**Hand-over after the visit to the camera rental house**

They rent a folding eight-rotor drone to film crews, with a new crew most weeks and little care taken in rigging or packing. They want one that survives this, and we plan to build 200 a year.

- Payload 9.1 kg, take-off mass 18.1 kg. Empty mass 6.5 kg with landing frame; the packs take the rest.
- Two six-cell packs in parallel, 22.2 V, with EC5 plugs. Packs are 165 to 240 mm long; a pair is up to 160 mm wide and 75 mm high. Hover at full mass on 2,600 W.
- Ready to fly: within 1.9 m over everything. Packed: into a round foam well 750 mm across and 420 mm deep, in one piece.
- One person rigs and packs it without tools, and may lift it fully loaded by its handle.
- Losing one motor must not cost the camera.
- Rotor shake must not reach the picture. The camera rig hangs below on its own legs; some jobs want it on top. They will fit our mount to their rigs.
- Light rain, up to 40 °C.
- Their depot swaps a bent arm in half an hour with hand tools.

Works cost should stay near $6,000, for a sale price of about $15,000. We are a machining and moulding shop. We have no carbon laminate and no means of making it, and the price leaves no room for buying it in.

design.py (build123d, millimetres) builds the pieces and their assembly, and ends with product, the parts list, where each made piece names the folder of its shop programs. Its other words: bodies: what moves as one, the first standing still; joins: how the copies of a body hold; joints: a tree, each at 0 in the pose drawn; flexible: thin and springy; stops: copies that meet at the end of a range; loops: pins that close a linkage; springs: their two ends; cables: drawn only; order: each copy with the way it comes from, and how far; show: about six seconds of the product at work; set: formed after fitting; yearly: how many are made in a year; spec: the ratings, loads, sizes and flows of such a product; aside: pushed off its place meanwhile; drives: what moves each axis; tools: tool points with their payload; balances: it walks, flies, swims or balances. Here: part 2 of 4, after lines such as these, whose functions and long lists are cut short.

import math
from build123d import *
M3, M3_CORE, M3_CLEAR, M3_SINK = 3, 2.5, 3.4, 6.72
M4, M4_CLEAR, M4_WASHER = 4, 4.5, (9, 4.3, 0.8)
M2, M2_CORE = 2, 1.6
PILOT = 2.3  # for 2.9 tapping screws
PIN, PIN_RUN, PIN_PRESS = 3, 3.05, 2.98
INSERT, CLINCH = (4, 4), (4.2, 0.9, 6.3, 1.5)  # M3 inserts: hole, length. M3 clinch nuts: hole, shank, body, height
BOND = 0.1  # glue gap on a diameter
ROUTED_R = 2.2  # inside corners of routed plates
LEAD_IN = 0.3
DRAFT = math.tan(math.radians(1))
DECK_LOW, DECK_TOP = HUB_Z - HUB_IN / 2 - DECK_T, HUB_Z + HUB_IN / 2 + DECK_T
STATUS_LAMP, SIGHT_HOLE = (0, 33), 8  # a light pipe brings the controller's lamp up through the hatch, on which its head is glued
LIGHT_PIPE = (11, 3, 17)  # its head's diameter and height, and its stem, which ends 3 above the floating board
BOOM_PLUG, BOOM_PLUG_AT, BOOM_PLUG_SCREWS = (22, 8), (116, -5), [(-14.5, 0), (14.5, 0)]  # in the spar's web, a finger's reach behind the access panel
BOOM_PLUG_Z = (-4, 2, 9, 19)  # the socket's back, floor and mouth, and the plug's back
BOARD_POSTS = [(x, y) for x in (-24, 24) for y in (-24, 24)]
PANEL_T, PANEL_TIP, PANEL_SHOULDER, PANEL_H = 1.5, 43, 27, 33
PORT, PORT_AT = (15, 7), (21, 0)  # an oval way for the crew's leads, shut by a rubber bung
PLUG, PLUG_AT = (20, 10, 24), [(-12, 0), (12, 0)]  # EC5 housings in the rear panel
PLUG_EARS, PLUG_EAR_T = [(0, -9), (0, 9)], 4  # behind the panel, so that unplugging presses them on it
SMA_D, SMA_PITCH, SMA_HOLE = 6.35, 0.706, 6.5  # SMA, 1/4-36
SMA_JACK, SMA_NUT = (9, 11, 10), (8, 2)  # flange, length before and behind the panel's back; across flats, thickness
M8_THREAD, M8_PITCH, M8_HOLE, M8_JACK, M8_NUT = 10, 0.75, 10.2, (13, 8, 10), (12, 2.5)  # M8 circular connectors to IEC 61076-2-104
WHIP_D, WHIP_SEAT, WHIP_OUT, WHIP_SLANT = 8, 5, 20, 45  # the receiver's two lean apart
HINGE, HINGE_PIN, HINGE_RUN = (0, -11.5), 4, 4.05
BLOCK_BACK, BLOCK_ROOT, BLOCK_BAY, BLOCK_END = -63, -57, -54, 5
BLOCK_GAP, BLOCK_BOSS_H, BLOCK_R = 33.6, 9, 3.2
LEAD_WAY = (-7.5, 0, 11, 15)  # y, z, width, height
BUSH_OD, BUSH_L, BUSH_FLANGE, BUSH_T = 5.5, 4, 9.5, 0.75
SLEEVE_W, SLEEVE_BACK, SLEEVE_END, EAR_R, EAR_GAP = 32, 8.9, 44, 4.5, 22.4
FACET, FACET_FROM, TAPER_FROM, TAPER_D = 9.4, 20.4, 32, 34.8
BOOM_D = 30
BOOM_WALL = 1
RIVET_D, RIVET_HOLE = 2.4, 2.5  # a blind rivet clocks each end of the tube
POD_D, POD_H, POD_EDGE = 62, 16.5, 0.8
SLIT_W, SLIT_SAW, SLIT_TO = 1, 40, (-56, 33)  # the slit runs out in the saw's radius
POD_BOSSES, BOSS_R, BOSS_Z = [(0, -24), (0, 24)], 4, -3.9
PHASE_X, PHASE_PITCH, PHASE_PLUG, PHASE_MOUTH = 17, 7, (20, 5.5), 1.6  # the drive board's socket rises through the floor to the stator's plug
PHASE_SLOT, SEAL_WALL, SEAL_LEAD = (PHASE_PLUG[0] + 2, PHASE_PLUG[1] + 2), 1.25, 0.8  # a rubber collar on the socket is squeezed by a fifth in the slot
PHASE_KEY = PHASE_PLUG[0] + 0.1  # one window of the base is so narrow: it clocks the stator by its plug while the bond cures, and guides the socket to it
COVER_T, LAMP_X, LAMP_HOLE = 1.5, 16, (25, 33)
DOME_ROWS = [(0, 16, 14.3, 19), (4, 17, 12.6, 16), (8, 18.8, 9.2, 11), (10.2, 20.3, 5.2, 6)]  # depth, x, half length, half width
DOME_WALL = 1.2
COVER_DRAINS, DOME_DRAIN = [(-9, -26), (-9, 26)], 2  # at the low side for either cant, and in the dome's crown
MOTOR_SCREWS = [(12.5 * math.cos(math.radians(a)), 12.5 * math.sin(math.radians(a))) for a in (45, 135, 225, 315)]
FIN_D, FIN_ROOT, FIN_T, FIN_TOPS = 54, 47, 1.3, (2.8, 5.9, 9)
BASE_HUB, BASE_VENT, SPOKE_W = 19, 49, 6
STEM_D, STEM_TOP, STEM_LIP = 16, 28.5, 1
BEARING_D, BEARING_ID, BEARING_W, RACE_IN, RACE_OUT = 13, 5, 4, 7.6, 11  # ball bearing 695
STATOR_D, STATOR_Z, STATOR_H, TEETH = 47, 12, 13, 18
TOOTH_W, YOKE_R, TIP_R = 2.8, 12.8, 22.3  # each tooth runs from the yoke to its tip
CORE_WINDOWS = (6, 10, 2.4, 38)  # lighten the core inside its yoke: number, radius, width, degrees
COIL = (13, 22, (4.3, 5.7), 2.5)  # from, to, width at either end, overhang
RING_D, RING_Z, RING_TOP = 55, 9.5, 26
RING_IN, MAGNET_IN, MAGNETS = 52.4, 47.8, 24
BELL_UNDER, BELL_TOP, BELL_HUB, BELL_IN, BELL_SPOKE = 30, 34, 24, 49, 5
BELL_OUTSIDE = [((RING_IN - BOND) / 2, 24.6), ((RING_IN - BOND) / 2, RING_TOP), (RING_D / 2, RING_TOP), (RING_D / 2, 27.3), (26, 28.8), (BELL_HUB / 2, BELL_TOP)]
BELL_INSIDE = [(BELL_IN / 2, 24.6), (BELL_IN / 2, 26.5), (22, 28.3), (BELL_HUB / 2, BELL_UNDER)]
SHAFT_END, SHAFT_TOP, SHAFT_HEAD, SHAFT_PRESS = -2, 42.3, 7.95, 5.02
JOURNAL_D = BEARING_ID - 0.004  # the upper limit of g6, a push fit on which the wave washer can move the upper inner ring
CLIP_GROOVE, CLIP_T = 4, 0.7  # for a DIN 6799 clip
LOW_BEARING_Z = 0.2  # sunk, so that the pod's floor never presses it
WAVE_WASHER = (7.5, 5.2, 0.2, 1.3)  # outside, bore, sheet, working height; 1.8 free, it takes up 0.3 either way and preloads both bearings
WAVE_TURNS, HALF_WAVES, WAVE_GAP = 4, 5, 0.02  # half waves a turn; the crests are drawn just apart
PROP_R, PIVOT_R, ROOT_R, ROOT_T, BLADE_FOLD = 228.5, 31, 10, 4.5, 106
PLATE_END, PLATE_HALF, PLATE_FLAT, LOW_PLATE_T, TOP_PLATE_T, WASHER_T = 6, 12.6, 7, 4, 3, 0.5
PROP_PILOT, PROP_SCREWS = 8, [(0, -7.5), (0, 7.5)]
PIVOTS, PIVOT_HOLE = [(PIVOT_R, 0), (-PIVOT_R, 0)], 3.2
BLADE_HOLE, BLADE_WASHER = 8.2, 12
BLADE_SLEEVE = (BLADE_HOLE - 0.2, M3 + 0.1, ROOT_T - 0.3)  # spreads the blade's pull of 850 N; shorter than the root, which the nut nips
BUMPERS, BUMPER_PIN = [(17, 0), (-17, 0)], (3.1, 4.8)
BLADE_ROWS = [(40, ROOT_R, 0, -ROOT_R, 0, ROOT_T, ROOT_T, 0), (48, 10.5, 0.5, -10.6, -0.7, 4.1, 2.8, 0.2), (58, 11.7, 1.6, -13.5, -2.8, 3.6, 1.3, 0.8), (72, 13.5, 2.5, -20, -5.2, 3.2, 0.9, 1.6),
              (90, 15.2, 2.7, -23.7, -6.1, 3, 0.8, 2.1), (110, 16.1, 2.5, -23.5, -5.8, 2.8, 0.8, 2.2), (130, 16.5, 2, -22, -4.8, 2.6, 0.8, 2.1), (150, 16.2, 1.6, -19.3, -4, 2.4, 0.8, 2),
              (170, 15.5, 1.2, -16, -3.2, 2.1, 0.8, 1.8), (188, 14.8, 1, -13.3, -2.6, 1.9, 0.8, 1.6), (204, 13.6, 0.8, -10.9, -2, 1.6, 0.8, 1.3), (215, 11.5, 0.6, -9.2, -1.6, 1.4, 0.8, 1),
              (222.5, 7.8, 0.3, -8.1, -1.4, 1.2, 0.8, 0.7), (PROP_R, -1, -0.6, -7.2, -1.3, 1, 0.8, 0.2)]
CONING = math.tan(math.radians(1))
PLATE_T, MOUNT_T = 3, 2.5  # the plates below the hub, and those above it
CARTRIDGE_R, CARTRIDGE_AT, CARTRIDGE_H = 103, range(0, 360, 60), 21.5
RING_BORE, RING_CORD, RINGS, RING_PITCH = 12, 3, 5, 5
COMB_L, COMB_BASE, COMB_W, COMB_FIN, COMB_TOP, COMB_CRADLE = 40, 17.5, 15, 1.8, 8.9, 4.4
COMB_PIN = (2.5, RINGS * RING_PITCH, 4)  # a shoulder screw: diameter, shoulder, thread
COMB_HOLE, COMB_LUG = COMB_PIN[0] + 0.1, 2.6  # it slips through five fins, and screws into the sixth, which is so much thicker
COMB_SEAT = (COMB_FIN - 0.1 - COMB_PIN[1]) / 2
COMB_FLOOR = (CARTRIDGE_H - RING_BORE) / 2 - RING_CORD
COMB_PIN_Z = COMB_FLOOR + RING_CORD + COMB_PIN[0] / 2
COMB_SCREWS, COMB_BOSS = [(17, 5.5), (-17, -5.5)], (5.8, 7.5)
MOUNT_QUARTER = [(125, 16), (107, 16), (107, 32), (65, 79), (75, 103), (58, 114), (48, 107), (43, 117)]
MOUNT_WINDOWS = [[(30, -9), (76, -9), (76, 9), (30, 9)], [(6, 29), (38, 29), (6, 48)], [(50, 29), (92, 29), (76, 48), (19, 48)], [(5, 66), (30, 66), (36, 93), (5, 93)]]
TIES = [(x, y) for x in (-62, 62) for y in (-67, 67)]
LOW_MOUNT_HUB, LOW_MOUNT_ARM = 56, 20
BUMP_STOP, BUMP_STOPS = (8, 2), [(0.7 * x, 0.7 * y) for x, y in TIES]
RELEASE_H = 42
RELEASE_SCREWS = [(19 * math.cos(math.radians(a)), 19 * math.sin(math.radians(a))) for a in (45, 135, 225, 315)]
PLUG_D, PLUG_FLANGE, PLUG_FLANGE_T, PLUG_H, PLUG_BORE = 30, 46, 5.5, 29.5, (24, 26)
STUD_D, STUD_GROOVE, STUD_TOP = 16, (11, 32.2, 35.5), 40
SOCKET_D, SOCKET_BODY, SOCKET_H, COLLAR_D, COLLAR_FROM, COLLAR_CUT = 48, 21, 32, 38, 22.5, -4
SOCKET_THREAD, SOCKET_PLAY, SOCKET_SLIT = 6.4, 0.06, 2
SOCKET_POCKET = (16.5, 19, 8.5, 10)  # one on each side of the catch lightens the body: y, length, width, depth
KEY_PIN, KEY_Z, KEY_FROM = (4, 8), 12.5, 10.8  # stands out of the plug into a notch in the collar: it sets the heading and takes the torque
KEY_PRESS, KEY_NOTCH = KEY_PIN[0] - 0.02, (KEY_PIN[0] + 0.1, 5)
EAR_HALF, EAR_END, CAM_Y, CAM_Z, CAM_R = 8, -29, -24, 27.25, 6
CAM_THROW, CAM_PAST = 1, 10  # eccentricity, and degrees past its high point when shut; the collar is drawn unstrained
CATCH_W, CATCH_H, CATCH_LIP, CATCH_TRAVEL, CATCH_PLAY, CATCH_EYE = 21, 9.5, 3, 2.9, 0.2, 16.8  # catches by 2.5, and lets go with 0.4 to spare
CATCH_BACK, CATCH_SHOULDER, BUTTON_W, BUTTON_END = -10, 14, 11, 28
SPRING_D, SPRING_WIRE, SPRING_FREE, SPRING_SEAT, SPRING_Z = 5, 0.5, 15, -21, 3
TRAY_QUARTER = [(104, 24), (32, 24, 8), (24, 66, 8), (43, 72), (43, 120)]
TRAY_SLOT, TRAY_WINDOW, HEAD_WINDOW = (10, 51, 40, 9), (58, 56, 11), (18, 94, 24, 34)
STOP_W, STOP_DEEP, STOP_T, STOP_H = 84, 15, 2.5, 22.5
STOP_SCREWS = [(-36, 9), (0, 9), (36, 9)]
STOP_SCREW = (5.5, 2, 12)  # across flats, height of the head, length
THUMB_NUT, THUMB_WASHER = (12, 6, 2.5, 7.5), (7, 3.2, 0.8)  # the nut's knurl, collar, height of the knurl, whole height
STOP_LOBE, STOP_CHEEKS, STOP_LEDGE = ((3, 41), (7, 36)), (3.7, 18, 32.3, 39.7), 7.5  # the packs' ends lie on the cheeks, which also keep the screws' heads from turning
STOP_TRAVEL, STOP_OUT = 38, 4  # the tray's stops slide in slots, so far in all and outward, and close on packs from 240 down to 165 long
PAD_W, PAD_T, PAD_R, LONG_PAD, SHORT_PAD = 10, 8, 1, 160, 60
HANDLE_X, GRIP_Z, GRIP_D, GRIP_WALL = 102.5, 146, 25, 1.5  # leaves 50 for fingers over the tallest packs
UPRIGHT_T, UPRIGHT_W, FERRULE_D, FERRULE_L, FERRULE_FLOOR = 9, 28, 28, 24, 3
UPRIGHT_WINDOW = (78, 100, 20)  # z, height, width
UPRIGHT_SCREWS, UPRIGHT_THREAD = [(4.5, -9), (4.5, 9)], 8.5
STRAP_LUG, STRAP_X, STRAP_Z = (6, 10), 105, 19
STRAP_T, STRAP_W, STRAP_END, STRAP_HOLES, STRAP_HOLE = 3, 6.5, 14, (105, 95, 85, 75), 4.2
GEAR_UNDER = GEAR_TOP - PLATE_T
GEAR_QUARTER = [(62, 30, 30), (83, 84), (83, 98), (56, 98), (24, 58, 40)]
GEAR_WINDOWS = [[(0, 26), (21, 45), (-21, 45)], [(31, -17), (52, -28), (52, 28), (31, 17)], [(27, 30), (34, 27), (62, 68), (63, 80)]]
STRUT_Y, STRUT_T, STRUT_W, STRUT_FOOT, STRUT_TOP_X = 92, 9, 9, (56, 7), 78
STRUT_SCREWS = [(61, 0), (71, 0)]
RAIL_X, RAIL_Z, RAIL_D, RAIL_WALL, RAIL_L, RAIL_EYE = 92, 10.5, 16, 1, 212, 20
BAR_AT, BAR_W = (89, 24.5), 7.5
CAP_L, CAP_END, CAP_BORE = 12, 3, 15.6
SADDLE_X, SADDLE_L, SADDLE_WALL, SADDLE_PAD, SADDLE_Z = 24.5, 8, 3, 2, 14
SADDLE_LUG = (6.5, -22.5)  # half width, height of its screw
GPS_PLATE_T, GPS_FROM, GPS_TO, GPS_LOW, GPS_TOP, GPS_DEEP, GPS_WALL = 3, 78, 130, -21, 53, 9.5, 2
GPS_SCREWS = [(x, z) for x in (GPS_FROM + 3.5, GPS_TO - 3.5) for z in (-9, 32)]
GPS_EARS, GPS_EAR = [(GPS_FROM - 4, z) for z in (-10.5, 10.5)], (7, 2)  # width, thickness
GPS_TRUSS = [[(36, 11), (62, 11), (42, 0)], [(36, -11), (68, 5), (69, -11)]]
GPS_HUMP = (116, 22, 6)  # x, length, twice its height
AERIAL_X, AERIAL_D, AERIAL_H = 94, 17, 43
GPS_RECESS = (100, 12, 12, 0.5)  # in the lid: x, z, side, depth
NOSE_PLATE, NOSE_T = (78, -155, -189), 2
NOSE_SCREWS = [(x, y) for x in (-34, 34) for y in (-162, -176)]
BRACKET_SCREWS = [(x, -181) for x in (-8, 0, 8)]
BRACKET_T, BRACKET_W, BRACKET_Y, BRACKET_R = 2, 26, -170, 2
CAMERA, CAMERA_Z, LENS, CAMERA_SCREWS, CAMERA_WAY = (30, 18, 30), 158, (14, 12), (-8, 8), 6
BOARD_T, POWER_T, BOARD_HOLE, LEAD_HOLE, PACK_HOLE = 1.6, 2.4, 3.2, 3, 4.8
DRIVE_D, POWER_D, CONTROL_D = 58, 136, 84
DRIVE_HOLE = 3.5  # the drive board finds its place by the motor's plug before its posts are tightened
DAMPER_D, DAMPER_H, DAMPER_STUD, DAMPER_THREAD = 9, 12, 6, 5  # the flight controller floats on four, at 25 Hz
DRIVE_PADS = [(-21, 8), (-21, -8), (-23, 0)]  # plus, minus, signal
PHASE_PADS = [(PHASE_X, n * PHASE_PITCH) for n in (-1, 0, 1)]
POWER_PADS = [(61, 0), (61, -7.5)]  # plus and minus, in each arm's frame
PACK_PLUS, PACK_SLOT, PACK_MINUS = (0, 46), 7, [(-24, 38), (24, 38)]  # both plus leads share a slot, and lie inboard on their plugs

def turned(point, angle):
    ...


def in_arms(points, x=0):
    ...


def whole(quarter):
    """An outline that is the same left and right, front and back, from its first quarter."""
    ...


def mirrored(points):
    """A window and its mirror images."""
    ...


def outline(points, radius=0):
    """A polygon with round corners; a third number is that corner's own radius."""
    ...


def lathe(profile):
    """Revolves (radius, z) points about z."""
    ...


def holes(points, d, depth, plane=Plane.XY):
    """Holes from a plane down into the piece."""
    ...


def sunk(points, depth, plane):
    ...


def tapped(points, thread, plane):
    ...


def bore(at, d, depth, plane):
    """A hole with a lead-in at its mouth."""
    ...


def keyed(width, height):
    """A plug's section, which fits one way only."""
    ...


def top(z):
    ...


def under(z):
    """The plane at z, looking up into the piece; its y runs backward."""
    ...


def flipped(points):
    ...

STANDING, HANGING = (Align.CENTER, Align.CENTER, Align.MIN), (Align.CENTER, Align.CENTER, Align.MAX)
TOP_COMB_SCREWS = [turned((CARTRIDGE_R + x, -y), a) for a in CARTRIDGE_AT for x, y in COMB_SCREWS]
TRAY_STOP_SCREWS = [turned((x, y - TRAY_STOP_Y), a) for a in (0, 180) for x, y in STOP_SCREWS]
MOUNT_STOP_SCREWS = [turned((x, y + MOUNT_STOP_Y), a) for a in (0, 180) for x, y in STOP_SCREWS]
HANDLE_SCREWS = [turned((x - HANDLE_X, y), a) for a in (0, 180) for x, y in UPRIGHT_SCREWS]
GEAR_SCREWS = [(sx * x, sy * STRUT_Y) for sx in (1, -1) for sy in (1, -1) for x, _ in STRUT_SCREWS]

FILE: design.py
def make_pod_cover():
    with BuildPart() as cover:
        with BuildSketch():
            Circle(POD_D / 2)
            with Locations((LAMP_X, 0)):
                RectangleRounded(LAMP_HOLE[0] - 6, LAMP_HOLE[1] - 8, 9, mode=Mode.SUBTRACT)
        extrude(amount=COVER_T)
        holes(POD_BOSSES + COVER_DRAINS, M3_CLEAR, COVER_T, top(COVER_T))
    return cover.part


def make_phase_seal():
    """Stands on the drive board round its socket, and shuts the slot in the pod's floor against rain from the open motor."""
    with BuildPart() as seal:
        with BuildSketch():
            SlotOverall(*(size + 2 * SEAL_WALL for size in PHASE_PLUG), 90)
        extrude(amount=-BOSS_Z)
        chamfer(seal.edges().group_by(Axis.Z)[-1], SEAL_LEAD)
        with BuildSketch():
            SlotOverall(*PHASE_PLUG, 90)
        extrude(amount=-BOSS_Z, mode=Mode.SUBTRACT)
    return seal.part


def dome_body(wall=0):
    with BuildPart(mode=Mode.PRIVATE) as body:
        for depth, x, length, width in DOME_ROWS:
            with BuildSketch(top(-depth * (1 - wall / DOME_ROWS[-1][0]))):
                with Locations((x, 0)):
                    Ellipse(length - wall, width - wall)
        loft()
    return body.part


def make_light_dome():
    with BuildPart() as dome:
        add(dome_body())
        add(dome_body(DOME_WALL), mode=Mode.SUBTRACT)
        holes([(DOME_ROWS[-1][1], 0)], DOME_DRAIN, DOME_ROWS[-1][0])
    return dome.part


# ======== Motor, with z from its seat on the pod


def sectors(inner, outer, spoke, corner, key=0):
    """Four windows between spokes that lie at 45 degrees; the one toward +x has two flats, so far apart, if a key is given."""
    with BuildSketch(mode=Mode.PRIVATE) as windows:
        Circle(outer / 2)
        Circle(inner / 2, mode=Mode.SUBTRACT)
        for angle in (45, 135):
            Rectangle(2 * outer, spoke, angle, mode=Mode.SUBTRACT)
        for side in (1, -1) if key else ():
            add(outline([(key / 2, side * key / 2), (outer, side * key / 2), (outer, side * outer)]), mode=Mode.SUBTRACT)
        fillet(windows.vertices().filter_by(lambda v: abs(v.Y) > 0.1), corner)
    return windows.sketch


BASE_OUTSIDE = [(FIN_ROOT / 2, 0), *[p for z in FIN_TOPS for p in ((FIN_ROOT / 2, z - FIN_T), (FIN_D / 2, z - FIN_T), (FIN_D / 2, z), (FIN_ROOT / 2, z))][:-1],
                (BASE_HUB / 2, FIN_TOPS[-1]), (BASE_HUB / 2, STATOR_Z), ((STEM_D - BOND / 2) / 2, STATOR_Z), ((STEM_D - BOND / 2) / 2, STEM_TOP - LEAD_IN), ((STEM_D - BOND / 2) / 2 - LEAD_IN, STEM_TOP)]
BASE_BORE = [(BEARING_D / 2 + LEAD_IN, 0), (BEARING_D / 2, LEAD_IN), (BEARING_D / 2, STEM_TOP - STEM_LIP), (RACE_OUT / 2, STEM_TOP - STEM_LIP), (RACE_OUT / 2, STEM_TOP)]
TOP_BEARING_Z = STEM_TOP - STEM_LIP - BEARING_W
SPACER = (BEARING_D - 0.1, RACE_OUT, TOP_BEARING_Z - LOW_BEARING_Z - BEARING_W)  # outside, bore, length
COLLAR = (RACE_IN - 0.1, BEARING_ID + 0.1, BELL_UNDER - WAVE_WASHER[3] - TOP_BEARING_Z - BEARING_W)
CLIP_SEAT = (LOW_BEARING_Z - CLIP_T - 0.05, LOW_BEARING_Z)


def make_motor_base():
    with BuildPart() as base:
        lathe(BASE_OUTSIDE + BASE_BORE[::-1])
        extrude(sectors(BASE_HUB + 0.4, BASE_VENT, SPOKE_W, ROUTED_R, PHASE_KEY), FIN_TOPS[-1], mode=Mode.SUBTRACT)
        holes(MOTOR_SCREWS, M3, FIN_TOPS[-1], top(FIN_TOPS[-1]))
    return base.part


def make_motor_bell():
    with BuildPart() as bell:
        lathe(BELL_OUTSIDE + [(BEARING_ID / 2, BELL_TOP), (BEARING_ID / 2, BELL_UNDER)] + BELL_INSIDE[::-1])
        extrude(sectors(BELL_HUB - 2, BELL_IN - 0.4, BELL_SPOKE, ROUTED_R), BELL_TOP, mode=Mode.SUBTRACT)
        holes(PROP_SCREWS, M3, BELL_TOP - BELL_UNDER, top(BELL_TOP))
    return bell.part


def make_motor_shaft():
    """The head is the propeller's pilot; thrust goes through it and the clip into the lower bearing."""
    r, (low, high) = JOURNAL_D / 2, CLIP_SEAT
    with BuildPart() as shaft:
        lathe([(0, SHAFT_END), (r - LEAD_IN, SHAFT_END), (r, SHAFT_END + LEAD_IN), (r, low), (CLIP_GROOVE / 2, low), (CLIP_GROOVE / 2, high), (r, high), (r, BELL_UNDER), (SHAFT_PRESS / 2, BELL_UNDER),
               (SHAFT_PRESS / 2, BELL_TOP), (SHAFT_HEAD / 2, BELL_TOP), (SHAFT_HEAD / 2, SHAFT_TOP - LEAD_IN), (SHAFT_HEAD / 2 - LEAD_IN, SHAFT_TOP), (0, SHAFT_TOP)])
    return shaft.part


def tube(outside, bore, length):
    with BuildPart() as piece:
        Cylinder(outside / 2, length, align=STANDING)
        Cylinder(bore / 2, length, align=STANDING, mode=Mode.SUBTRACT)
    return piece.part


def make_bearing_spacer():
    return tube(*SPACER)


def make_shaft_collar():
    return tube(*COLLAR)


def make_stator_core():
    windows, radius, width, span = CORE_WINDOWS
    with BuildPart() as core:
        with BuildSketch(top(STATOR_Z)):
            Circle(STATOR_D / 2)
            Circle(TIP_R, mode=Mode.SUBTRACT)
            with PolarLocations(STATOR_D / 2, TEETH, 180 / TEETH):
                Rectangle(6, 1.6, mode=Mode.SUBTRACT)
            with PolarLocations(STATOR_D / 4, TEETH):
                Rectangle(STATOR_D / 2 - 2, TOOTH_W)
            Circle(YOKE_R)
            Circle(STEM_D / 2, mode=Mode.SUBTRACT)
            with PolarLocations(0, windows):
                SlotArc(Edge.make_circle(radius, start_angle=0, end_angle=span), width, mode=Mode.SUBTRACT)
        extrude(amount=STATOR_H)
    return core.part


def make_stator_winding():
    start, end, widths, overhang = COIL
    with BuildPart() as coil:
        for radius, width in zip((start, end), widths):
            with BuildSketch(Plane.YZ.offset(radius)):
                SlotOverall(STATOR_H + 2 * overhang, width, 90)
        loft(ruled=True)
        Box(STATOR_D, TOOTH_W, STATOR_H, mode=Mode.SUBTRACT)
    with BuildPart() as winding:
        with Locations((0, 0, STATOR_Z + STATOR_H / 2)), PolarLocations(0, TEETH):
            add(coil.part)
        lathe([(start, STATOR_Z - 2), (start + 2, STATOR_Z - 2), (start + 2, STATOR_Z - 0.5), (start, STATOR_Z - 0.5)])  # the jumpers between the coils
    return winding.part


def make_magnet_ring():
    with BuildPart() as ring:
        with BuildSketch(top(RING_Z)):
            Circle(RING_D / 2)
            Circle(RING_IN / 2, mode=Mode.SUBTRACT)
        extrude(amount=RING_TOP - RING_Z)
        with BuildSketch(top(STATOR_Z - 0.5)):
            with PolarLocations((MAGNET_IN + RING_IN) / 4, MAGNETS):
                Rectangle((RING_IN - MAGNET_IN) / 2, 5)
        extrude(amount=STATOR_H)
    return ring.part


# ======== Propeller


def hub_outline():
    end = PIVOT_R + PLATE_END
    return outline(whole([(end, PLATE_END - 1, PLATE_END - 0.5), (PLATE_FLAT, PLATE_HALF, 10)]))


def make_lower_hub_plate():
    with BuildPart() as plate:
        extrude(hub_outline(), LOW_PLATE_T)
        with Locations(*[(x, y, LOW_PLATE_T) for x, y in BUMPERS]):
            Cylinder(BUMPER_PIN[0] / 2, BUMPER_PIN[1], align=STANDING)
        holes([(0, 0)], PROP_PILOT, LOW_PLATE_T, top(LOW_PLATE_T))
        holes(PROP_SCREWS + PIVOTS, PIVOT_HOLE, LOW_PLATE_T, top(LOW_PLATE_T))
    return plate.part


def make_upper_hub_plate():
    with BuildPart() as plate:
        with BuildSketch():
            add(hub_outline())
            for window in mirrored([(-8, 1.5), (8, 1.5), (6, 10.5), (-6, 10.5)]) + mirrored([(9.5, -8), (25, -3), (25, 3), (9.5, 8)]):
                add(outline(window, ROUTED_R), mode=Mode.SUBTRACT)
        extrude(amount=TOP_PLATE_T)
        holes(PIVOTS, PIVOT_HOLE, TOP_PLATE_T, top(TOP_PLATE_T))
    return plate.part


def blade_skin(row, side, hand=1):
    """Points over the chord at one row: the upper face (side 1), the mean line (0) or the lower face (-1)."""
    r, y0, z0, y1, z1, thick, edge, camber = row
    stations = ((0, 0), (0.08, 0.62), (0.3, 1), (0.55, 0.82), (0.8, 0.4), (1, 0))  # share of the chord, share of the thickness
    return [Vector(r - PIVOT_R, hand * (y0 + (y1 - y0) * u), CONING * (r - BLADE_ROWS[0][0]) + z0 + (z1 - z0) * u + camber * 4 * u * (1 - u) + side * (edge + (thick - edge) * full) / 2) for u, full in stations]


def make_blade(hand=1):
    """About its pivot; hand 1 lifts when it turns anticlockwise."""
    with BuildPart() as blade:
        sections = []
        for row in BLADE_ROWS:
            upper, lower = blade_skin(row, 1, hand), blade_skin(row, -1, hand)
            sections.append(Face(Wire([Edge.make_spline(upper), Edge.make_line(upper[-1], lower[-1]), Edge.make_spline(lower[::-1]), Edge.make_line(lower[0], upper[0])])))
        loft(sections)
        with BuildSketch():
            Circle(ROOT_R)
            Rectangle(BLADE_ROWS[0][0] - PIVOT_R, 2 * ROOT_R, align=(Align.MIN, Align.CENTER))
            Circle(BLADE_HOLE / 2, mode=Mode.SUBTRACT)
        extrude(amount=ROOT_T / 2, both=True)
    return blade.part


def make_blade_sleeve():
    return tube(*BLADE_SLEEVE)


def make_ccw_blade():
    return make_blade(1)


def make_cw_blade():
    return make_blade(-1)


# ======== Isolators, mounts and quick releases. The mount plates


def isolator_comb_blank():
    with BuildPart() as comb:
        for z, less in ((COMB_FLOOR, 0), (COMB_CRADLE, 0.2)):  # the cradle that the rings stand in
            with BuildSketch(top(z)):
                Rectangle(RINGS * RING_PITCH - less, COMB_W - 0.4 - less)
        loft()
        with Locations((0, 0, CARTRIDGE_H / 2)):
            Cylinder(RING_BORE / 2 + RING_CORD + 0.05, COMB_L, rotation=(0, 90, 0), mode=Mode.SUBTRACT)
        with BuildSketch():
            RectangleRounded(COMB_L + 1, COMB_BASE, 2)
        extrude(amount=COMB_FLOOR)
        for k in range(RINGS + 1):
            more = COMB_LUG * (k == 0)
            for z, thick, wide in ((COMB_FLOOR, COMB_FIN, COMB_W - 1), (COMB_TOP, COMB_FIN - 0.2, 5.5)):
                with BuildSketch(top(z)):
                    with Locations(((k - RINGS / 2) * RING_PITCH - more / 2, 0)):
                        Rectangle(thick + more, wide)
            loft()
        with Locations(*[(x, y, COMB_FLOOR) for x, y in COMB_SCREWS]):
            Cone(COMB_BOSS[0] / 2, COMB_BOSS[0] / 2 - 0.1, COMB_BOSS[1] - COMB_FLOOR, align=STANDING)
        holes(COMB_SCREWS, PILOT, COMB_BOSS[1], top(COMB_BOSS[1]))
    return comb.part


def make_isolator_comb():
    """The rings stand in its cradle between the fins. A pin through the fins keeps them, and is unscrewed from outside to change them."""
    with BuildPart() as comb:
        add(isolator_comb_blank())
        holes([(0, COMB_PIN_Z)], COMB_HOLE, COMB_PIN[1] + 1, Plane.YZ.offset(COMB_SEAT + COMB_PIN[1] + 1))
        holes([(0, COMB_PIN_Z)], M2, COMB_FIN + COMB_LUG, Plane.YZ.offset(COMB_SEAT))
    return comb.part


def make_upper_mount_plate():
    """Drawn with its countersunk underside up."""
    with BuildPart() as plate:
        with BuildSketch():
            add(outline(whole(MOUNT_QUARTER), 3))
            for window in MOUNT_WINDOWS:
                for image in mirrored(window):
                    add(outline(image, ROUTED_R), mode=Mode.SUBTRACT)
        extrude(amount=MOUNT_T)
        sunk(RELEASE_SCREWS, MOUNT_T, top(MOUNT_T))
        holes(flipped(TOP_COMB_SCREWS) + MOUNT_STOP_SCREWS, M3_CLEAR, MOUNT_T, top(MOUNT_T))
        holes(TIES, M4_CLEAR, MOUNT_T, top(MOUNT_T))
    return plate.part


def make_lower_mount_plate():
    with BuildPart() as plate:
        with BuildSketch():
            Circle(LOW_MOUNT_HUB / 2)
            for x, y in TIES[:2]:
                SlotCenterToCenter(2 * math.hypot(x, y), LOW_MOUNT_ARM, math.degrees(math.atan2(y, x)))
            fillet(vertices().filter_by(lambda v: 1 < abs(v.Y) < LOW_MOUNT_HUB / 2), 12)
        extrude(amount=PLATE_T)
        sunk(RELEASE_SCREWS, PLATE_T, top(PLATE_T))
        holes(TIES, M4_CLEAR, PLATE_T, top(PLATE_T))
    return plate.part


PLUG_OUTSIDE = [(PLUG_FLANGE / 2, 0), (PLUG_FLANGE / 2, PLUG_FLANGE_T), ((PLUG_D - SOCKET_PLAY) / 2, PLUG_FLANGE_T), ((PLUG_D - SOCKET_PLAY) / 2, PLUG_H - 1), ((PLUG_D - SOCKET_PLAY) / 2 - 1, PLUG_H), (STUD_D / 2, PLUG_H),
                (STUD_D / 2, STUD_GROOVE[1]), (STUD_GROOVE[0] / 2, STUD_GROOVE[1]), (STUD_GROOVE[0] / 2, STUD_GROOVE[2]), (STUD_D / 2, STUD_GROOVE[2]), (STUD_D / 2, STUD_GROOVE[2] + 0.5), (STUD_D / 2 - 3, STUD_TOP)]

def make_release_plug():
    """The stud's cone pushes the catch aside on the way in."""
    with BuildPart() as plug:
        lathe(PLUG_OUTSIDE + [(0, STUD_TOP), (0, PLUG_BORE[1]), (PLUG_BORE[0] / 2, PLUG_BORE[1]), (PLUG_BORE[0] / 2, 0)])
        holes(RELEASE_SCREWS, M3, PLUG_FLANGE_T, top(PLUG_FLANGE_T))
        holes([(0, KEY_Z)], KEY_PRESS, PLUG_D / 2, Plane.XZ.offset(PLUG_D / 2))
    return plug.part


def release_socket_blank():
    wide, narrow, back = (CATCH_W + CATCH_PLAY) / 2, (BUTTON_W + CATCH_PLAY) / 2, CATCH_BACK - CATCH_TRAVEL
    with BuildPart() as socket:
        Cylinder(SOCKET_D / 2, SOCKET_BODY, align=STANDING)
        with BuildSketch(top(SOCKET_BODY)):
            Circle(COLLAR_D / 2)
            with Locations((0, EAR_END / 2)):
                Rectangle(2 * EAR_HALF, -EAR_END)
            fillet(vertices().filter_by_position(Axis.Y, -COLLAR_D / 2, -1), BLOCK_R)
        extrude(amount=SOCKET_H - SOCKET_BODY)
        bore((0, 0), PLUG_D, SOCKET_H - RELEASE_H + PLUG_H, top(SOCKET_H))
        holes([(0, 0)], STUD_D + 2 * CATCH_PLAY, SOCKET_H, top(SOCKET_H))
        with BuildSketch():
            add(outline([(back, -wide, ROUTED_R), (CATCH_SHOULDER, -wide, ROUTED_R), (CATCH_SHOULDER, -narrow, 1.8), (BUTTON_END, -narrow), (BUTTON_END, narrow), (CATCH_SHOULDER, narrow, 1.8), (CATCH_SHOULDER, wide, ROUTED_R), (back, wide, ROUTED_R)]))
        extrude(amount=CATCH_H + CATCH_PLAY, mode=Mode.SUBTRACT)
        with BuildSketch():
            with Locations((SPRING_SEAT / 2, 0)):
                RectangleRounded(-SPRING_SEAT, SPRING_D + 1, 1.5)
        extrude(amount=2 * SPRING_Z, mode=Mode.SUBTRACT)
        with BuildSketch():
            with GridLocations(0, 2 * SOCKET_POCKET[0], 1, 2):
                SlotOverall(*SOCKET_POCKET[1:3])
        extrude(amount=SOCKET_POCKET[3], mode=Mode.SUBTRACT)
        holes([(CAM_Y, CAM_Z)], M4_CLEAR, 2 * EAR_HALF, Plane.YZ.offset(EAR_HALF))
        with Locations((0, 0, SOCKET_H)):
            Box(KEY_NOTCH[0], COLLAR_D, KEY_NOTCH[1], align=(Align.CENTER, Align.MIN, Align.MAX), mode=Mode.SUBTRACT)
        tapped(RELEASE_SCREWS, SOCKET_THREAD, under(0))
    return socket.part


def make_release_socket():
    with BuildPart() as socket:
        add(release_socket_blank())
        with Locations((0, COLLAR_CUT, SOCKET_BODY)):  # frees the collar's two jaws from the body
            Box(SOCKET_D, SOCKET_D, COLLAR_FROM - SOCKET_BODY, align=(Align.CENTER, Align.MAX, Align.MIN), mode=Mode.SUBTRACT)
        with Locations((0, 0, COLLAR_FROM)):
            Box(SOCKET_SLIT, SOCKET_D + 10, SOCKET_H, align=(Align.CENTER, Align.MAX, Align.MIN), mode=Mode.SUBTRACT)
    return socket.part


def make_release_catch():
    """Its lip lies in the stud's groove until the button is pressed."""
    wide, narrow, eye = CATCH_W / 2, BUTTON_W / 2, CATCH_EYE
    with BuildPart() as catch:
        with BuildSketch():
            add(outline([(CATCH_BACK, -wide), (CATCH_SHOULDER, -wide), (CATCH_SHOULDER, -narrow, 1.6), (BUTTON_END, -narrow), (BUTTON_END, narrow), (CATCH_SHOULDER, narrow, 1.6), (CATCH_SHOULDER, wide), (CATCH_BACK, wide)], 2.4))
            with Locations((CATCH_TRAVEL, 0)):
                Circle(eye / 2, mode=Mode.SUBTRACT)
        extrude(amount=CATCH_H)
        with BuildSketch():
            with Locations((CATCH_TRAVEL / 2, 0)):
                SlotCenterToCenter(CATCH_TRAVEL, eye)
        extrude(amount=CATCH_H - CATCH_LIP, mode=Mode.SUBTRACT)
    return catch.part


# ======== Battery tray and handle


def make_battery_tray():
    with BuildPart() as tray:
        with BuildSketch():
            add(outline(whole(TRAY_QUARTER), 3))
            with GridLocations(2 * TRAY_SLOT[0], 2 * TRAY_SLOT[1], 2, 2):
                SlotOverall(*TRAY_SLOT[2:], 90, mode=Mode.SUBTRACT)
            with GridLocations(2 * TRAY_WINDOW[0], 0, 2, 1):
                SlotOverall(*TRAY_WINDOW[1:], mode=Mode.SUBTRACT)
            with GridLocations(2 * HEAD_WINDOW[0], 2 * HEAD_WINDOW[1], 2, 2):
                RectangleRounded(*HEAD_WINDOW[2:], 3, mode=Mode.SUBTRACT)
            with Locations(*[(x, y - math.copysign(STOP_TRAVEL / 2 - STOP_OUT, y)) for x, y in TRAY_STOP_SCREWS]):
                SlotCenterToCenter(STOP_TRAVEL, M3_CLEAR, 90, mode=Mode.SUBTRACT)
        extrude(amount=MOUNT_T)
        sunk(RELEASE_SCREWS, MOUNT_T, top(MOUNT_T))
        holes(HANDLE_SCREWS, M3_CLEAR, MOUNT_T, top(MOUNT_T))
    return tray.part


def make_battery_stop():
    lean = DRAFT * STOP_H
    with BuildPart() as stop:
        with BuildSketch():
            with Locations((0, STOP_DEEP / 2)):
                RectangleRounded(STOP_W, STOP_DEEP, 1)
        extrude(amount=STOP_T)
        for side in (1, -1):
            for z, (x0, x1), less in zip((STOP_T, STOP_H), STOP_LOBE, (0, lean)):
                with BuildSketch(top(z)):
                    with Locations((side * (x0 + x1) / 2, 0.2 + STOP_T / 2)):
                        Rectangle(x1 - x0, STOP_T - 2 * less)
            loft()
            for x in STOP_CHEEKS:
                for z, deep, thick in ((STOP_T, STOP_DEEP - 2, 1.7), (STOP_LEDGE, STOP_DEEP - 3, 1.5)):
                    with BuildSketch(top(z)):
                        with Locations((side * x, 1.5 + deep / 2)):
                            Rectangle(thick, deep)
                loft()
        holes(STOP_SCREWS, M3_CLEAR, STOP_T, top(STOP_T))
    return stop.part


def make_long_pad(length=LONG_PAD):
    with BuildPart() as pad:
        with BuildSketch():
            RectangleRounded(length, PAD_W, PAD_R)
        extrude(amount=PAD_T)
    return pad.part


def make_short_pad():
    return make_long_pad(SHORT_PAD)


STRAP_STUDS = [(HANDLE_X - STRAP_X, STRAP_Z)]


def make_handle_upright():
    """x from its outer face inward, z from the tray."""
    with BuildPart() as upright:
        with BuildSketch(Plane.YZ):
            Rectangle(UPRIGHT_W, GRIP_Z, align=(Align.CENTER, Align.MIN))
            with Locations((0, GRIP_Z)):
                Circle(FERRULE_D / 2)
            with Locations((0, UPRIGHT_WINDOW[0])):
                SlotOverall(*UPRIGHT_WINDOW[1:], 90, mode=Mode.SUBTRACT)
        extrude(amount=UPRIGHT_T)
        with Locations(Plane.YZ * Pos(0, GRIP_Z)):
            Cylinder(FERRULE_D / 2, FERRULE_L, align=STANDING)
        with Locations((0, 0, STRAP_Z)):
            Box(STRAP_LUG[0], UPRIGHT_W, STRAP_LUG[1], align=(Align.MAX, Align.CENTER, Align.CENTER))
        bore((0, GRIP_Z), GRIP_D + BOND, FERRULE_L - FERRULE_FLOOR, Plane.YZ.offset(FERRULE_L))
        tapped(UPRIGHT_SCREWS, UPRIGHT_THREAD, under(0))
        for side in (1, -1):
            tapped([(x, side * z) for x, z in STRAP_STUDS], UPRIGHT_THREAD, Plane((0, -side * UPRIGHT_W / 2, 0), (1, 0, 0), (0, -side, 0)))
    return upright.part


GRIP_L = 2 * (HANDLE_X - FERRULE_FLOOR)


def make_handle_grip():
    return tube(GRIP_D, GRIP_D - 2 * GRIP_WALL, GRIP_L)


def make_battery_strap():
    """Drawn without packs; over them it is stretched by a third or more."""
    band, end, left, right = STRAP_W / 2, STRAP_END / 2, -STRAP_X - STRAP_END / 2, STRAP_X + 11
    upper = [(right, end, end - 0.1), (STRAP_HOLES[-1] - 8, end, 8), (STRAP_HOLES[-1] - 15, band, 8), (13 - STRAP_X, band, 6), (5 - STRAP_X, end, 6), (left, end, end - 0.1)]
    with BuildPart() as strap:
        with BuildSketch():
            add(outline(upper + [(x, -y, r) for x, y, r in upper[::-1]]))
        extrude(amount=STRAP_T)
        holes([(x, 0) for x in (-STRAP_X, *STRAP_HOLES)], STRAP_HOLE, STRAP_T, top(STRAP_T))
    return strap.part


# ======== Landing frame


def make_gear_plate():
    """Drawn with its countersunk underside up."""
    with BuildPart() as plate:
        with BuildSketch():
            add(outline(whole(GEAR_QUARTER), 3))
            for window in GEAR_WINDOWS:
                for image in mirrored(window):
                    add(outline(image, ROUTED_R), mode=Mode.SUBTRACT)
        extrude(amount=PLATE_T)
        sunk(RELEASE_SCREWS, PLATE_T, top(PLATE_T))
        holes(GEAR_SCREWS, M3_CLEAR, PLATE_T, top(PLATE_T))
    return plate.part


def make_gear_strut():
    """Lying flat: x from the aircraft's middle, y from the floor."""
    (toe, thick), half = STRUT_FOOT, STRUT_W / 2
    with BuildPart() as strut:
        with BuildSketch():
            add(outline([(toe, GEAR_UNDER, 1), (toe, GEAR_UNDER - thick, 1), (STRUT_TOP_X - half + 1, GEAR_UNDER - thick, 3.2), (BAR_AT[0] - half, BAR_AT[1] + 5, 3.2), (BAR_AT[0] - 9, BAR_AT[1] + 4, 1), (BAR_AT[0] - 9, RAIL_Z + 6, 2), (RAIL_X, RAIL_Z),
                         (RAIL_X + 7, RAIL_Z + 3), (RAIL_X + 7, BAR_AT[1] + 4, 1), (BAR_AT[0] + half, BAR_AT[1] + 5, 3.2), (STRUT_TOP_X + half, GEAR_UNDER, 1)]))
            with Locations((RAIL_X, RAIL_Z)):
                Circle(RAIL_EYE / 2)
            fillet([vertices().sort_by_distance(p)[0] for p in ((RAIL_X - 9, RAIL_Z + 4, 0), (RAIL_X + 7, RAIL_Z + 7, 0))], 1.6)
        extrude(amount=STRUT_T / 2, both=True)
        bore((RAIL_X, RAIL_Z), RAIL_D + BOND, STRUT_T, top(STRUT_T / 2))
        holes([BAR_AT], M3, STRUT_T, top(STRUT_T / 2))
        holes(STRUT_SCREWS, M3, thick + 1, Plane((0, GEAR_UNDER, 0), (1, 0, 0), (0, 1, 0)))
    return strut.part


def make_gear_rail():
    return tube(RAIL_D, RAIL_D - 2 * RAIL_WALL, RAIL_L)


BAR_SCREWS = [(-BAR_AT[0], 0), (BAR_AT[0], 0)]


def make_cross_bar():
    with BuildPart() as bar:
        with BuildSketch():
            SlotCenterToCenter(2 * BAR_AT[0] + 2, BAR_W)
        extrude(amount=PLATE_T)
        holes(BAR_SCREWS, M3_CLEAR, PLATE_T, top(PLATE_T))
    return bar.part


# ======== Positioning unit and pilot's camera. The unit's flat pieces have x along the boom and y up

SADDLE_SCREWS = [(SADDLE_X, SADDLE_Z), (SADDLE_X, -SADDLE_Z)]
GPS_MIDDLE = ((GPS_FROM + GPS_TO) / 2, (GPS_LOW + GPS_TOP) / 2)
GPS_SIZE = (GPS_TO - GPS_FROM, GPS_TOP - GPS_LOW)
GPS_WAY = (-15, 4)  # height and diameter of the lead's hole


def make_gps_saddle():
    """A slit collar on the sleeve's eight faces, with a flat for the bracket."""
    half, flat, out, pad = SLEEVE_W / 2, SLEEVE_W / 2 - FACET, SLEEVE_W / 2 + SADDLE_WALL, SLEEVE_W / 2 + SADDLE_PAD
    lug, lug_z = SADDLE_LUG
    with BuildPart() as saddle:
        with BuildSketch(Plane.YZ.offset(SADDLE_X)):
            add(outline([(-pad, -out, 1), (-lug, -out), (-lug, lug_z - 4, 1), (lug, lug_z - 4, 1), (lug, -out), (flat + 1.3, -out, 3), (out, -flat - 1.3, 3), (out, flat + 1.3, 3), (flat + 1.3, out, 3), (-pad, out, 1)]))
            add(outline(whole([(half, flat), (flat, half)])), mode=Mode.SUBTRACT)
            Rectangle(SLIT_W, 2 * SLEEVE_W, align=(Align.CENTER, Align.MAX), mode=Mode.SUBTRACT)
        extrude(amount=SADDLE_L / 2, both=True)
        holes(SADDLE_SCREWS, PILOT, 8.4, Plane.XZ.offset(pad))
        holes([(SADDLE_X, lug_z)], M3_CLEAR, lug, Plane.XZ)
        holes([(SADDLE_X, lug_z)], PILOT, lug, Plane.XZ.offset(lug))
    return saddle.part


def gps_bracket_blank():
    with BuildPart() as bracket:
        with BuildSketch():
            add(outline([(SADDLE_X - 5, -18), (SADDLE_X + 6, -18), (48, -15), (GPS_FROM, -15), (GPS_FROM, GPS_LOW), (GPS_TO, GPS_LOW), (GPS_TO, 38), (GPS_FROM, 38), (GPS_FROM, 15), (48, 15), (SADDLE_X + 6, 18), (SADDLE_X - 5, 18)], ROUTED_R))
            for window in GPS_TRUSS:
                add(outline(window, ROUTED_R), mode=Mode.SUBTRACT)
            with Locations((GPS_MIDDLE[0], 9)):
                RectangleRounded(34, 40, 5, mode=Mode.SUBTRACT)
        extrude(amount=GPS_PLATE_T)
        holes(SADDLE_SCREWS, M3_CLEAR, GPS_PLATE_T, top(GPS_PLATE_T))
    return bracket.part


def make_gps_bracket():
    with BuildPart() as bracket:
        add(gps_bracket_blank())
        holes(GPS_SCREWS + GPS_EARS, M3, GPS_PLATE_T, top(GPS_PLATE_T))
    return bracket.part


def make_gps_case():
    with BuildPart() as case:
        with BuildSketch():
            with Locations(GPS_MIDDLE):
                RectangleRounded(*GPS_SIZE, ROUTED_R)
            with Locations((GPS_HUMP[0], GPS_TOP)):
                RectangleRounded(*GPS_HUMP[1:], 1.5)
        extrude(amount=GPS_DEEP)
        with BuildSketch():
            with Locations(*[(x + 1, z) for x, z in GPS_EARS]):
                SlotOverall(GPS_EAR[0] + 2, GPS_EAR[0])
        extrude(amount=GPS_EAR[1])
        with BuildSketch(top(GPS_WALL)):
            with Locations(GPS_MIDDLE):
                RectangleRounded(GPS_SIZE[0] - 2 * GPS_WALL, GPS_SIZE[1] - 2 * GPS_WALL, 1)
            with Locations(*GPS_SCREWS):
                Circle(3.4, mode=Mode.SUBTRACT)
        extrude(amount=GPS_DEEP, mode=Mode.SUBTRACT)
        with Locations((AERIAL_X, GPS_TOP - GPS_WALL / 2, GPS_WALL)):
            Box(SMA_D + 0.4, 2 * GPS_WALL, GPS_DEEP, align=STANDING, mode=Mode.SUBTRACT)
        holes([(GPS_WAY[0], GPS_DEEP / 2 + 1)], GPS_WAY[1], 2 * GPS_WALL, Plane.YZ.offset(GPS_FROM + 1.5 * GPS_WALL))
        holes(GPS_SCREWS + GPS_EARS, M3_CLEAR, GPS_DEEP, top(GPS_DEEP))
    return case.part


def make_gps_lid():
    with BuildPart() as lid:
        with BuildSketch():
            with Locations(GPS_MIDDLE):
                RectangleRounded(*GPS_SIZE, ROUTED_R)
        extrude(amount=PANEL_T)
        x, z, side, depth = GPS_RECESS
        with BuildSketch(top(PANEL_T)):
            with Locations((x, z)):
                RectangleRounded(side, side, ROUTED_R)
        extrude(amount=-depth, mode=Mode.SUBTRACT)
        holes(GPS_SCREWS, M3_CLEAR, PANEL_T, top(PANEL_T))
    return lid.part


def make_nose_plate():
    width, back, front = NOSE_PLATE
    with BuildPart() as plate:
        with BuildSketch():
            with Locations((0, (back + front) / 2)):
                RectangleRounded(width, back - front, 4)
        extrude(amount=NOSE_T)
        holes(NOSE_SCREWS + BRACKET_SCREWS, M3_CLEAR, NOSE_T, top(NOSE_T))
    return plate.part


BRACKET_LOW = CAMERA_Z - CAMERA[2] / 2 - DECK_TOP
BRACKET_TOE = NOSE_PLATE[2] + 2


def make_camera_bracket():
    """z from the nose plate's underside."""
    t, back = BRACKET_T, BRACKET_Y + BRACKET_T
    with BuildPart() as bracket:
        with BuildSketch(Plane.YZ):
            add(outline([(BRACKET_TOE, 0), (back, 0, BRACKET_R + t), (back, BRACKET_LOW), (BRACKET_Y, BRACKET_LOW), (BRACKET_Y, -t, BRACKET_R), (BRACKET_TOE, -t)]))
        extrude(amount=BRACKET_W / 2, both=True)
        holes(BRACKET_SCREWS, CLINCH[0], t)
        holes([(x, CAMERA_Z - DECK_TOP) for x in CAMERA_SCREWS], M3_CLEAR, t, Plane.XZ.offset(-BRACKET_Y))
        holes([(0, CAMERA_Z - DECK_TOP)], CAMERA_WAY, t, Plane.XZ.offset(-BRACKET_Y))
    return bracket.part


# ======== Bare boards


def board(diameter, thickness, posts, leads=(), hole=BOARD_HOLE):
    with BuildPart() as bare:
        Cylinder(diameter / 2, thickness, align=STANDING)
        for points, d in ((posts, hole), (leads, LEAD_HOLE)):
            if points:
                holes(points, d, thickness, top(thickness))
    return bare.part


def make_drive_board():
    return board(DRIVE_D, BOARD_T, POD_BOSSES, DRIVE_PADS[:2] + PHASE_PADS, DRIVE_HOLE)


def make_power_board():
    with BuildPart() as power:
        add(board(POWER_D, POWER_T, BOARD_POSTS, in_arms(POWER_PADS)))
        with BuildSketch():
            with Locations(PACK_PLUS):
                SlotCenterToCenter(PACK_SLOT, PACK_HOLE)
        extrude(amount=POWER_T, mode=Mode.SUBTRACT)
        holes(PACK_MINUS, PACK_HOLE, POWER_T, top(POWER_T))
    return power.part


def make_flight_controller():
    return board(CONTROL_D, BOARD_T, BOARD_POSTS)


# ======== Bought parts


def make_screw(head, length):
    """M3 socket screws, and the 2.9 tapping screw."""
    r = 1.45 if head == "tapping" else M3 / 2
    tip = [(0, -length), (0.3, -length), (r, 2.3 - length)] if head == "tapping" else [(0, -length), (r - 0.35, -length), (r, 0.35 - length)]
    crown, socket = {"cap": ([(r, 0), (2.75, 0), (2.75, 2.7), (2.5, 3)], 2.5), "button": ([(r, 0), (2.85, 0), (2.85, 0.25), (2.6, 0.66), (2, 1.25), (1.25, 1.65)], 2),
                     "sunk": ([(r, r - M3_SINK / 2), (M3_SINK / 2, 0)], 2), "tapping": ([(r, 0), (2.75, 0), (2.75, 1.4), (1.8, 2.4)], 2)}[head]
    with BuildPart() as screw:
        lathe(tip + crown + [(0, crown[-1][1])])
        with BuildSketch(top(crown[-1][1])):
            RegularPolygon(socket / 2, 6, major_radius=False)
        extrude(amount=-1.1, mode=Mode.SUBTRACT)
    return screw.part


def make_tie_screw(length):
    """An M4 button head screw."""
    with BuildPart() as screw:
        lathe([(0, -length), (M4 / 2 - 0.45, -length), (M4 / 2, 0.45 - length), (M4 / 2, 0), (3.8, 0), (3.8, 0.33), (3.45, 0.88), (2.65, 1.65), (1.6, 2.2), (0, 2.2)])
        with BuildSketch(top(2.2)):
            RegularPolygon(1.25, 6, major_radius=False)
        extrude(amount=-1.4, mode=Mode.SUBTRACT)
    return screw.part


def make_blind_rivet(outside):
    """As set through the tube and a socket so wide, with the stub of its mandrel."""
    r, grip = RIVET_D / 2, (outside - BOOM_D) / 2 + BOOM_WALL
    with BuildPart() as rivet:
        lathe([(0, 0.3), (0.8, 0.3), (0.8, 1), (1.6, 0.8), (2.5, 0.35), (2.5, 0), (r, 0), (r, -grip), (1.75, -grip - 0.4), (1.75, -grip - 1), (r, -grip - RIVET_D), (0, -grip - RIVET_D)])
    return rivet.part


def make_wave_washer():
    """One strip, wound so that the troughs of each turn stand on the crests of the turn below."""
    outside, inside, sheet, high = WAVE_WASHER
    rise, steps = (high + WAVE_GAP) / WAVE_TURNS, 6
    levels = [(n // HALF_WAVES + n % 2) * rise - n % 2 * (sheet + WAVE_GAP) for n in range(WAVE_TURNS * HALF_WAVES)]
    heights = [a + (b - a) * math.sin(math.pi / 2 * k / steps) ** 2 for a, b in zip(levels, levels[1:]) for k in range(steps)] + levels[-1:]
    rims = [Edge.make_spline([(*turned((d / 2, 0), 360 * n / steps / HALF_WAVES), z) for n, z in enumerate(heights)]) for d in (inside, outside)]
    with BuildPart() as washer:
        extrude(Face.make_surface_from_curves(*rims), sheet, dir=(0, 0, 1))
    return washer.part


def make_insert():
    with BuildPart() as insert:
        Cylinder(INSERT[0] / 2, INSERT[1], align=HANGING)
        holes([(0, 0)], M3, INSERT[1])
    return insert.part


def make_clinch_nut():
    hole, shank, body, height = CLINCH
    with BuildPart() as nut:
        lathe([(M3 / 2, -shank), (hole / 2, -shank), (hole / 2, 0), (body / 2, 0), (body / 2, height), (M3 / 2, height)])
    return nut.part


def make_shoulder_screw(shoulder):
    with BuildPart() as screw:
        lathe([(0, -7), (1.2, -7), (1.5, -6.7), (1.5, -1.5), (1.1, -1.5), (1.1, 0), (2, 0), (2, shoulder), (3.5, shoulder), (3.5, shoulder + 2.7), (3.2, shoulder + 3), (0, shoulder + 3)])
        with BuildSketch(top(shoulder + 3)):
            RegularPolygon(1, 6, major_radius=False)
        extrude(amount=-1.5, mode=Mode.SUBTRACT)
    return screw.part


def make_lock_nut(d=M3, flats=5.5, hexagon=2.4, height=4):
    with BuildPart() as nut:
        with BuildSketch():
            RegularPolygon(flats / 2, 6, major_radius=False, rotation=30)
        extrude(amount=hexagon)
        Cylinder(0.47 * flats, height, align=STANDING)
        holes([(0, 0)], d, height, top(height))
    return nut.part


def make_stop_screw():
    """Two flats of its head lie between the stop's cheeks."""
    flats, head, length = STOP_SCREW
    with BuildPart() as screw:
        with BuildSketch():
            RegularPolygon(flats / 2, 6, major_radius=False, rotation=30)
        extrude(amount=head)
        Cylinder(M3 / 2, length, align=HANGING)
    return screw.part


def make_thumb_nut():
    knurl, collar, thick, height = THUMB_NUT
    with BuildPart() as nut:
        lathe([(M3 / 2, 0), (collar / 2, 0), (collar / 2, height - thick), (knurl / 2, height - thick), (knurl / 2, height), (M3 / 2, height)])
    return nut.part


def make_standoff(length, stud=0, d=M3, flats=5.5):
    with BuildPart() as standoff:
        with BuildSketch():
            RegularPolygon(flats / 2, 6, major_radius=False)
        extrude(amount=length)
        if stud:
            Cylinder(d / 2, stud, align=HANGING)
        holes([(0, 0)], d, length - 2 if stud else length, top(length))
    return standoff.part


def make_controller_damper():
    """A hollow silicone ball between a stud and a tapped cap."""
    r, end, cap = DAMPER_D / 2, 2.75, DAMPER_H - DAMPER_THREAD - 0.5
    with BuildPart() as damper:
        lathe([(0, -DAMPER_STUD), (M3 / 2, -DAMPER_STUD), (M3 / 2, 0), (end, 0), (end, 1), (r, 1.5, 1.5), (r, cap - 0.5, 1.5), (end, cap), (end, DAMPER_H), (0, DAMPER_H)])
        holes([(0, 0)], M3, DAMPER_THREAD, top(DAMPER_H))
    return damper.part


def make_pin(d, length):
    with BuildPart() as pin:
        Cylinder(d / 2, length, align=STANDING)
        chamfer(pin.edges().filter_by(GeomType.CIRCLE), d / 10)
    return pin.part


def make_isolator_pin():
    d, shoulder, length = COMB_PIN
    with BuildPart() as pin:
        lathe([(0, -length), (M2 / 2 - 0.25, -length), (M2 / 2, 0.25 - length), (M2 / 2, 0), (d / 2, 0), (d / 2, shoulder), (2.25, shoulder), (2.25, shoulder + 2), (0, shoulder + 2)])
        with BuildSketch(top(shoulder + 2)):
            RegularPolygon(0.75, 6, major_radius=False)
        extrude(amount=-1.2, mode=Mode.SUBTRACT)
    return pin.part


def make_o_ring(bore, cord):
    with BuildPart() as ring:
        Torus((bore + cord) / 2, cord / 2)
    return ring.part


def make_hinge_bush():
    with BuildPart() as bush:
        lathe([(HINGE_PIN / 2, BUSH_T - BUSH_L), (BUSH_OD / 2 - LEAD_IN, BUSH_T - BUSH_L), (BUSH_OD / 2, BUSH_T - BUSH_L + 0.5), (BUSH_OD / 2, 0), (BUSH_FLANGE / 2, 0), (BUSH_FLANGE / 2, BUSH_T), (HINGE_PIN / 2, BUSH_T)])
    return bush.part


def make_e_clip():
    with BuildPart() as clip:
        with BuildSketch():
            Circle(4.5)
            Circle(CLIP_GROOVE / 2, mode=Mode.SUBTRACT)
            add(outline([(0, -1.7), (2, -1.7), (5, -2.6), (5, 2.6), (2, 1.7), (0, 1.7)]), mode=Mode.SUBTRACT)
        extrude(amount=CLIP_T)
    return clip.part


def make_grommet(sheet):
    with BuildPart() as grommet:
        lathe([(2, -1.5), (4.5, -1.5), (4.5, 0), (CAMERA_WAY / 2, 0), (CAMERA_WAY / 2, sheet), (4.5, sheet), (4.5, sheet + 1.5), (2, sheet + 1.5)])
    return grommet.part


def make_light_pipe():
    (head, height, length), stem = LIGHT_PIPE, (SIGHT_HOLE - BOND) / 2
    with BuildPart() as pipe:
        lathe([(0, -length), (stem - LEAD_IN, -length), (stem, LEAD_IN - length), (stem, 0), (head / 2, 0), (head / 2, height, height - 0.5), (0, height)])
    return pipe.part


def make_bump_stop():
    d, height = BUMP_STOP
    with BuildPart() as stop:
        Cone(d / 2 - height / 3, d / 2, height, align=HANGING)
    return stop.part


def make_panel_jack(d, flange, front, back):
    """Fitted from behind, with z from the panel's back."""
    with BuildPart() as jack:
        lathe([(0, -back), (d / 3, -back), (d / 3, -7), (d / 2, -7), (d / 2, -2), (flange / 2, -2), (flange / 2, 0), (d / 2, 0), (d / 2, front - LEAD_IN), (d / 2 - LEAD_IN, front), (0, front)])
    return jack.part


def make_circular_socket(pins):
    front = M8_JACK[1]
    with BuildPart() as socket:
        add(make_panel_jack(M8_THREAD, *M8_JACK))
        with BuildSketch(top(front)):
            Circle(4)
            Circle(2.7, mode=Mode.SUBTRACT)
            with PolarLocations(1.7, pins, 270):
                Circle(0.5)
        extrude(amount=-7, mode=Mode.SUBTRACT)
    return socket.part


def make_panel_nut(d, flats, height):
    with BuildPart() as nut:
        with BuildSketch():
            RegularPolygon(flats / 2, 6, major_radius=False)
            Circle(d / 2, mode=Mode.SUBTRACT)
        extrude(amount=height)
    return nut.part


def make_whip(length):
    """An elbow on an SMA plug, with z from the panel's back; the whip points to -y."""
    with BuildPart() as whip:
        with Locations((0, 0, WHIP_SEAT)):
            Cylinder(WHIP_D / 2 + 1, WHIP_OUT + WHIP_D / 2 + 1 - WHIP_SEAT, align=STANDING)
        with Locations(Pos(0, 0, WHIP_OUT) * Rot(90, 0, 0)):
            Cylinder(WHIP_D / 2, length, align=STANDING)
        fillet(whip.edges().group_by(Axis.Y)[0], WHIP_D / 3)
        holes([(0, 0)], SMA_D, SMA_JACK[1] - WHIP_SEAT, under(WHIP_SEAT))
    return whip.part


def make_port_bung():
    with BuildPart() as bung:
        for start, end, more, mode in ((-1, 0, 2, Mode.ADD), (0, PANEL_T, 0, Mode.ADD), (PANEL_T, PANEL_T + 1, 3, Mode.ADD), (PANEL_T, PANEL_T + 1, -2.5, Mode.SUBTRACT)):
            with BuildSketch(top(start)):
                SlotOverall(PORT[0] + more, PORT[1] + more, 90)
            extrude(amount=end - start, mode=mode)
    return bung.part


def make_hinge_grommet():
    y, z, width, height = LEAD_WAY
    with BuildPart() as grommet:
        for start, end, more, mode in ((-1, 0, 2, Mode.ADD), (0, 3, 0, Mode.ADD), (3, 4, 2, Mode.ADD), (-1, 4, -2, Mode.SUBTRACT)):
            with BuildSketch(Plane.YZ.offset(BLOCK_ROOT + start)):
                with Locations((y, z)):
                    SlotOverall(height + more, width + more, 90)
            extrude(amount=end - start, mode=mode)
    return grommet.part


def make_rail_cap():
    with BuildPart() as cap:
        revolve(Plane.XZ * outline([(0, -CAP_END), (RAIL_Z, -CAP_END, 2), (RAIL_Z, CAP_L - CAP_END), (CAP_BORE / 2, CAP_L - CAP_END), (CAP_BORE / 2, 0), (0, 0)]), Axis.Z)
    return cap.part


CAM_AT = (EAR_HALF + M4_WASHER[2] + CAM_R, CAM_Y)
CAM_BOLT_END = -EAR_HALF - 7


def make_cam_lever():
    """In the socket's frame, shut: the eccentric is past its high point, so the bolt's pull keeps the tail on the collar."""
    x, y = turned((-CAM_THROW, 0), CAM_PAST)
    with BuildPart() as lever:
        with BuildSketch(top(CAM_Z)):
            with Locations((CAM_AT[0] + x, CAM_AT[1] + y)):
                Circle(CAM_R + x)
            add(outline([(14, -28.5), (25, -21, 12), (29, 0, 20), (24, 16, 1), (COLLAR_D / 2, 6), (COLLAR_D / 2, 0), (25, -2, 3), (21.5, -17, 8), (14, -21.5)]))
        extrude(amount=4.5, both=True)
        with Locations((CAM_AT[0] - 3, CAM_AT[1] - 2.5, CAM_Z)):
            Box(13, 12, 4.2, mode=Mode.SUBTRACT)
        holes([CAM_AT], PIN_RUN, SOCKET_H, top(SOCKET_H))
    return lever.part


def make_cam_bolt():
    with BuildPart() as bolt:
        with Locations((*CAM_AT, CAM_Z)):
            Cylinder(3.2, 4)
            Cylinder(PIN / 2, 9)
            Cylinder(M4 / 2, CAM_AT[0] - CAM_BOLT_END, rotation=(0, -90, 0), align=STANDING)
    return bolt.part


def make_pack_plug():
    with BuildPart() as plug:
        with BuildSketch(top(-PLUG[2] / 2)):
            RectangleRounded(*PLUG[:2], 4)
        extrude(amount=PLUG[2])
        with BuildSketch():
            RectangleRounded(PLUG[0] + 2.5, PLUG[1] + 2.5, 5)
            SlotCenterToCenter(math.dist(*PLUG_EARS), 7, 90)
        extrude(amount=-PLUG_EAR_T)
        holes(PLUG_EARS, M3, PLUG_EAR_T)
        with BuildSketch(top(PLUG[2] / 2)):
            with GridLocations(PLUG[0] / 2, 0, 2, 1):
                Circle(4)
                Circle(2.5, mode=Mode.SUBTRACT)
        extrude(amount=-10, mode=Mode.SUBTRACT)
    return plug.part


def make_boom_socket():
    """z from the back of the spar's web toward the plug."""
    back, floor, mouth, _ = BOOM_PLUG_Z
    with BuildPart() as socket:
        with BuildSketch():
            SlotCenterToCenter(math.dist(*BOOM_PLUG_SCREWS), BOOM_PLUG[1])
        extrude(amount=back)
        extrude(keyed(*BOOM_PLUG), mouth)
        extrude(top(floor) * keyed(BOOM_PLUG[0] - 2, BOOM_PLUG[1] - 2), mouth - floor, mode=Mode.SUBTRACT)
        holes(BOOM_PLUG_SCREWS, M3, -back)
    return socket.part


def make_boom_plug():
    _, floor, mouth, back = BOOM_PLUG_Z
    with BuildPart() as plug:
        extrude(top(floor) * keyed(BOOM_PLUG[0] - 2, BOOM_PLUG[1] - 2), mouth - floor)
        extrude(top(mouth) * keyed(*BOOM_PLUG), back - mouth)
    return plug.part

PHASE_BULLET, PHASE_WELL = (3.5, 5), STATOR_Z - COIL[3] - 4
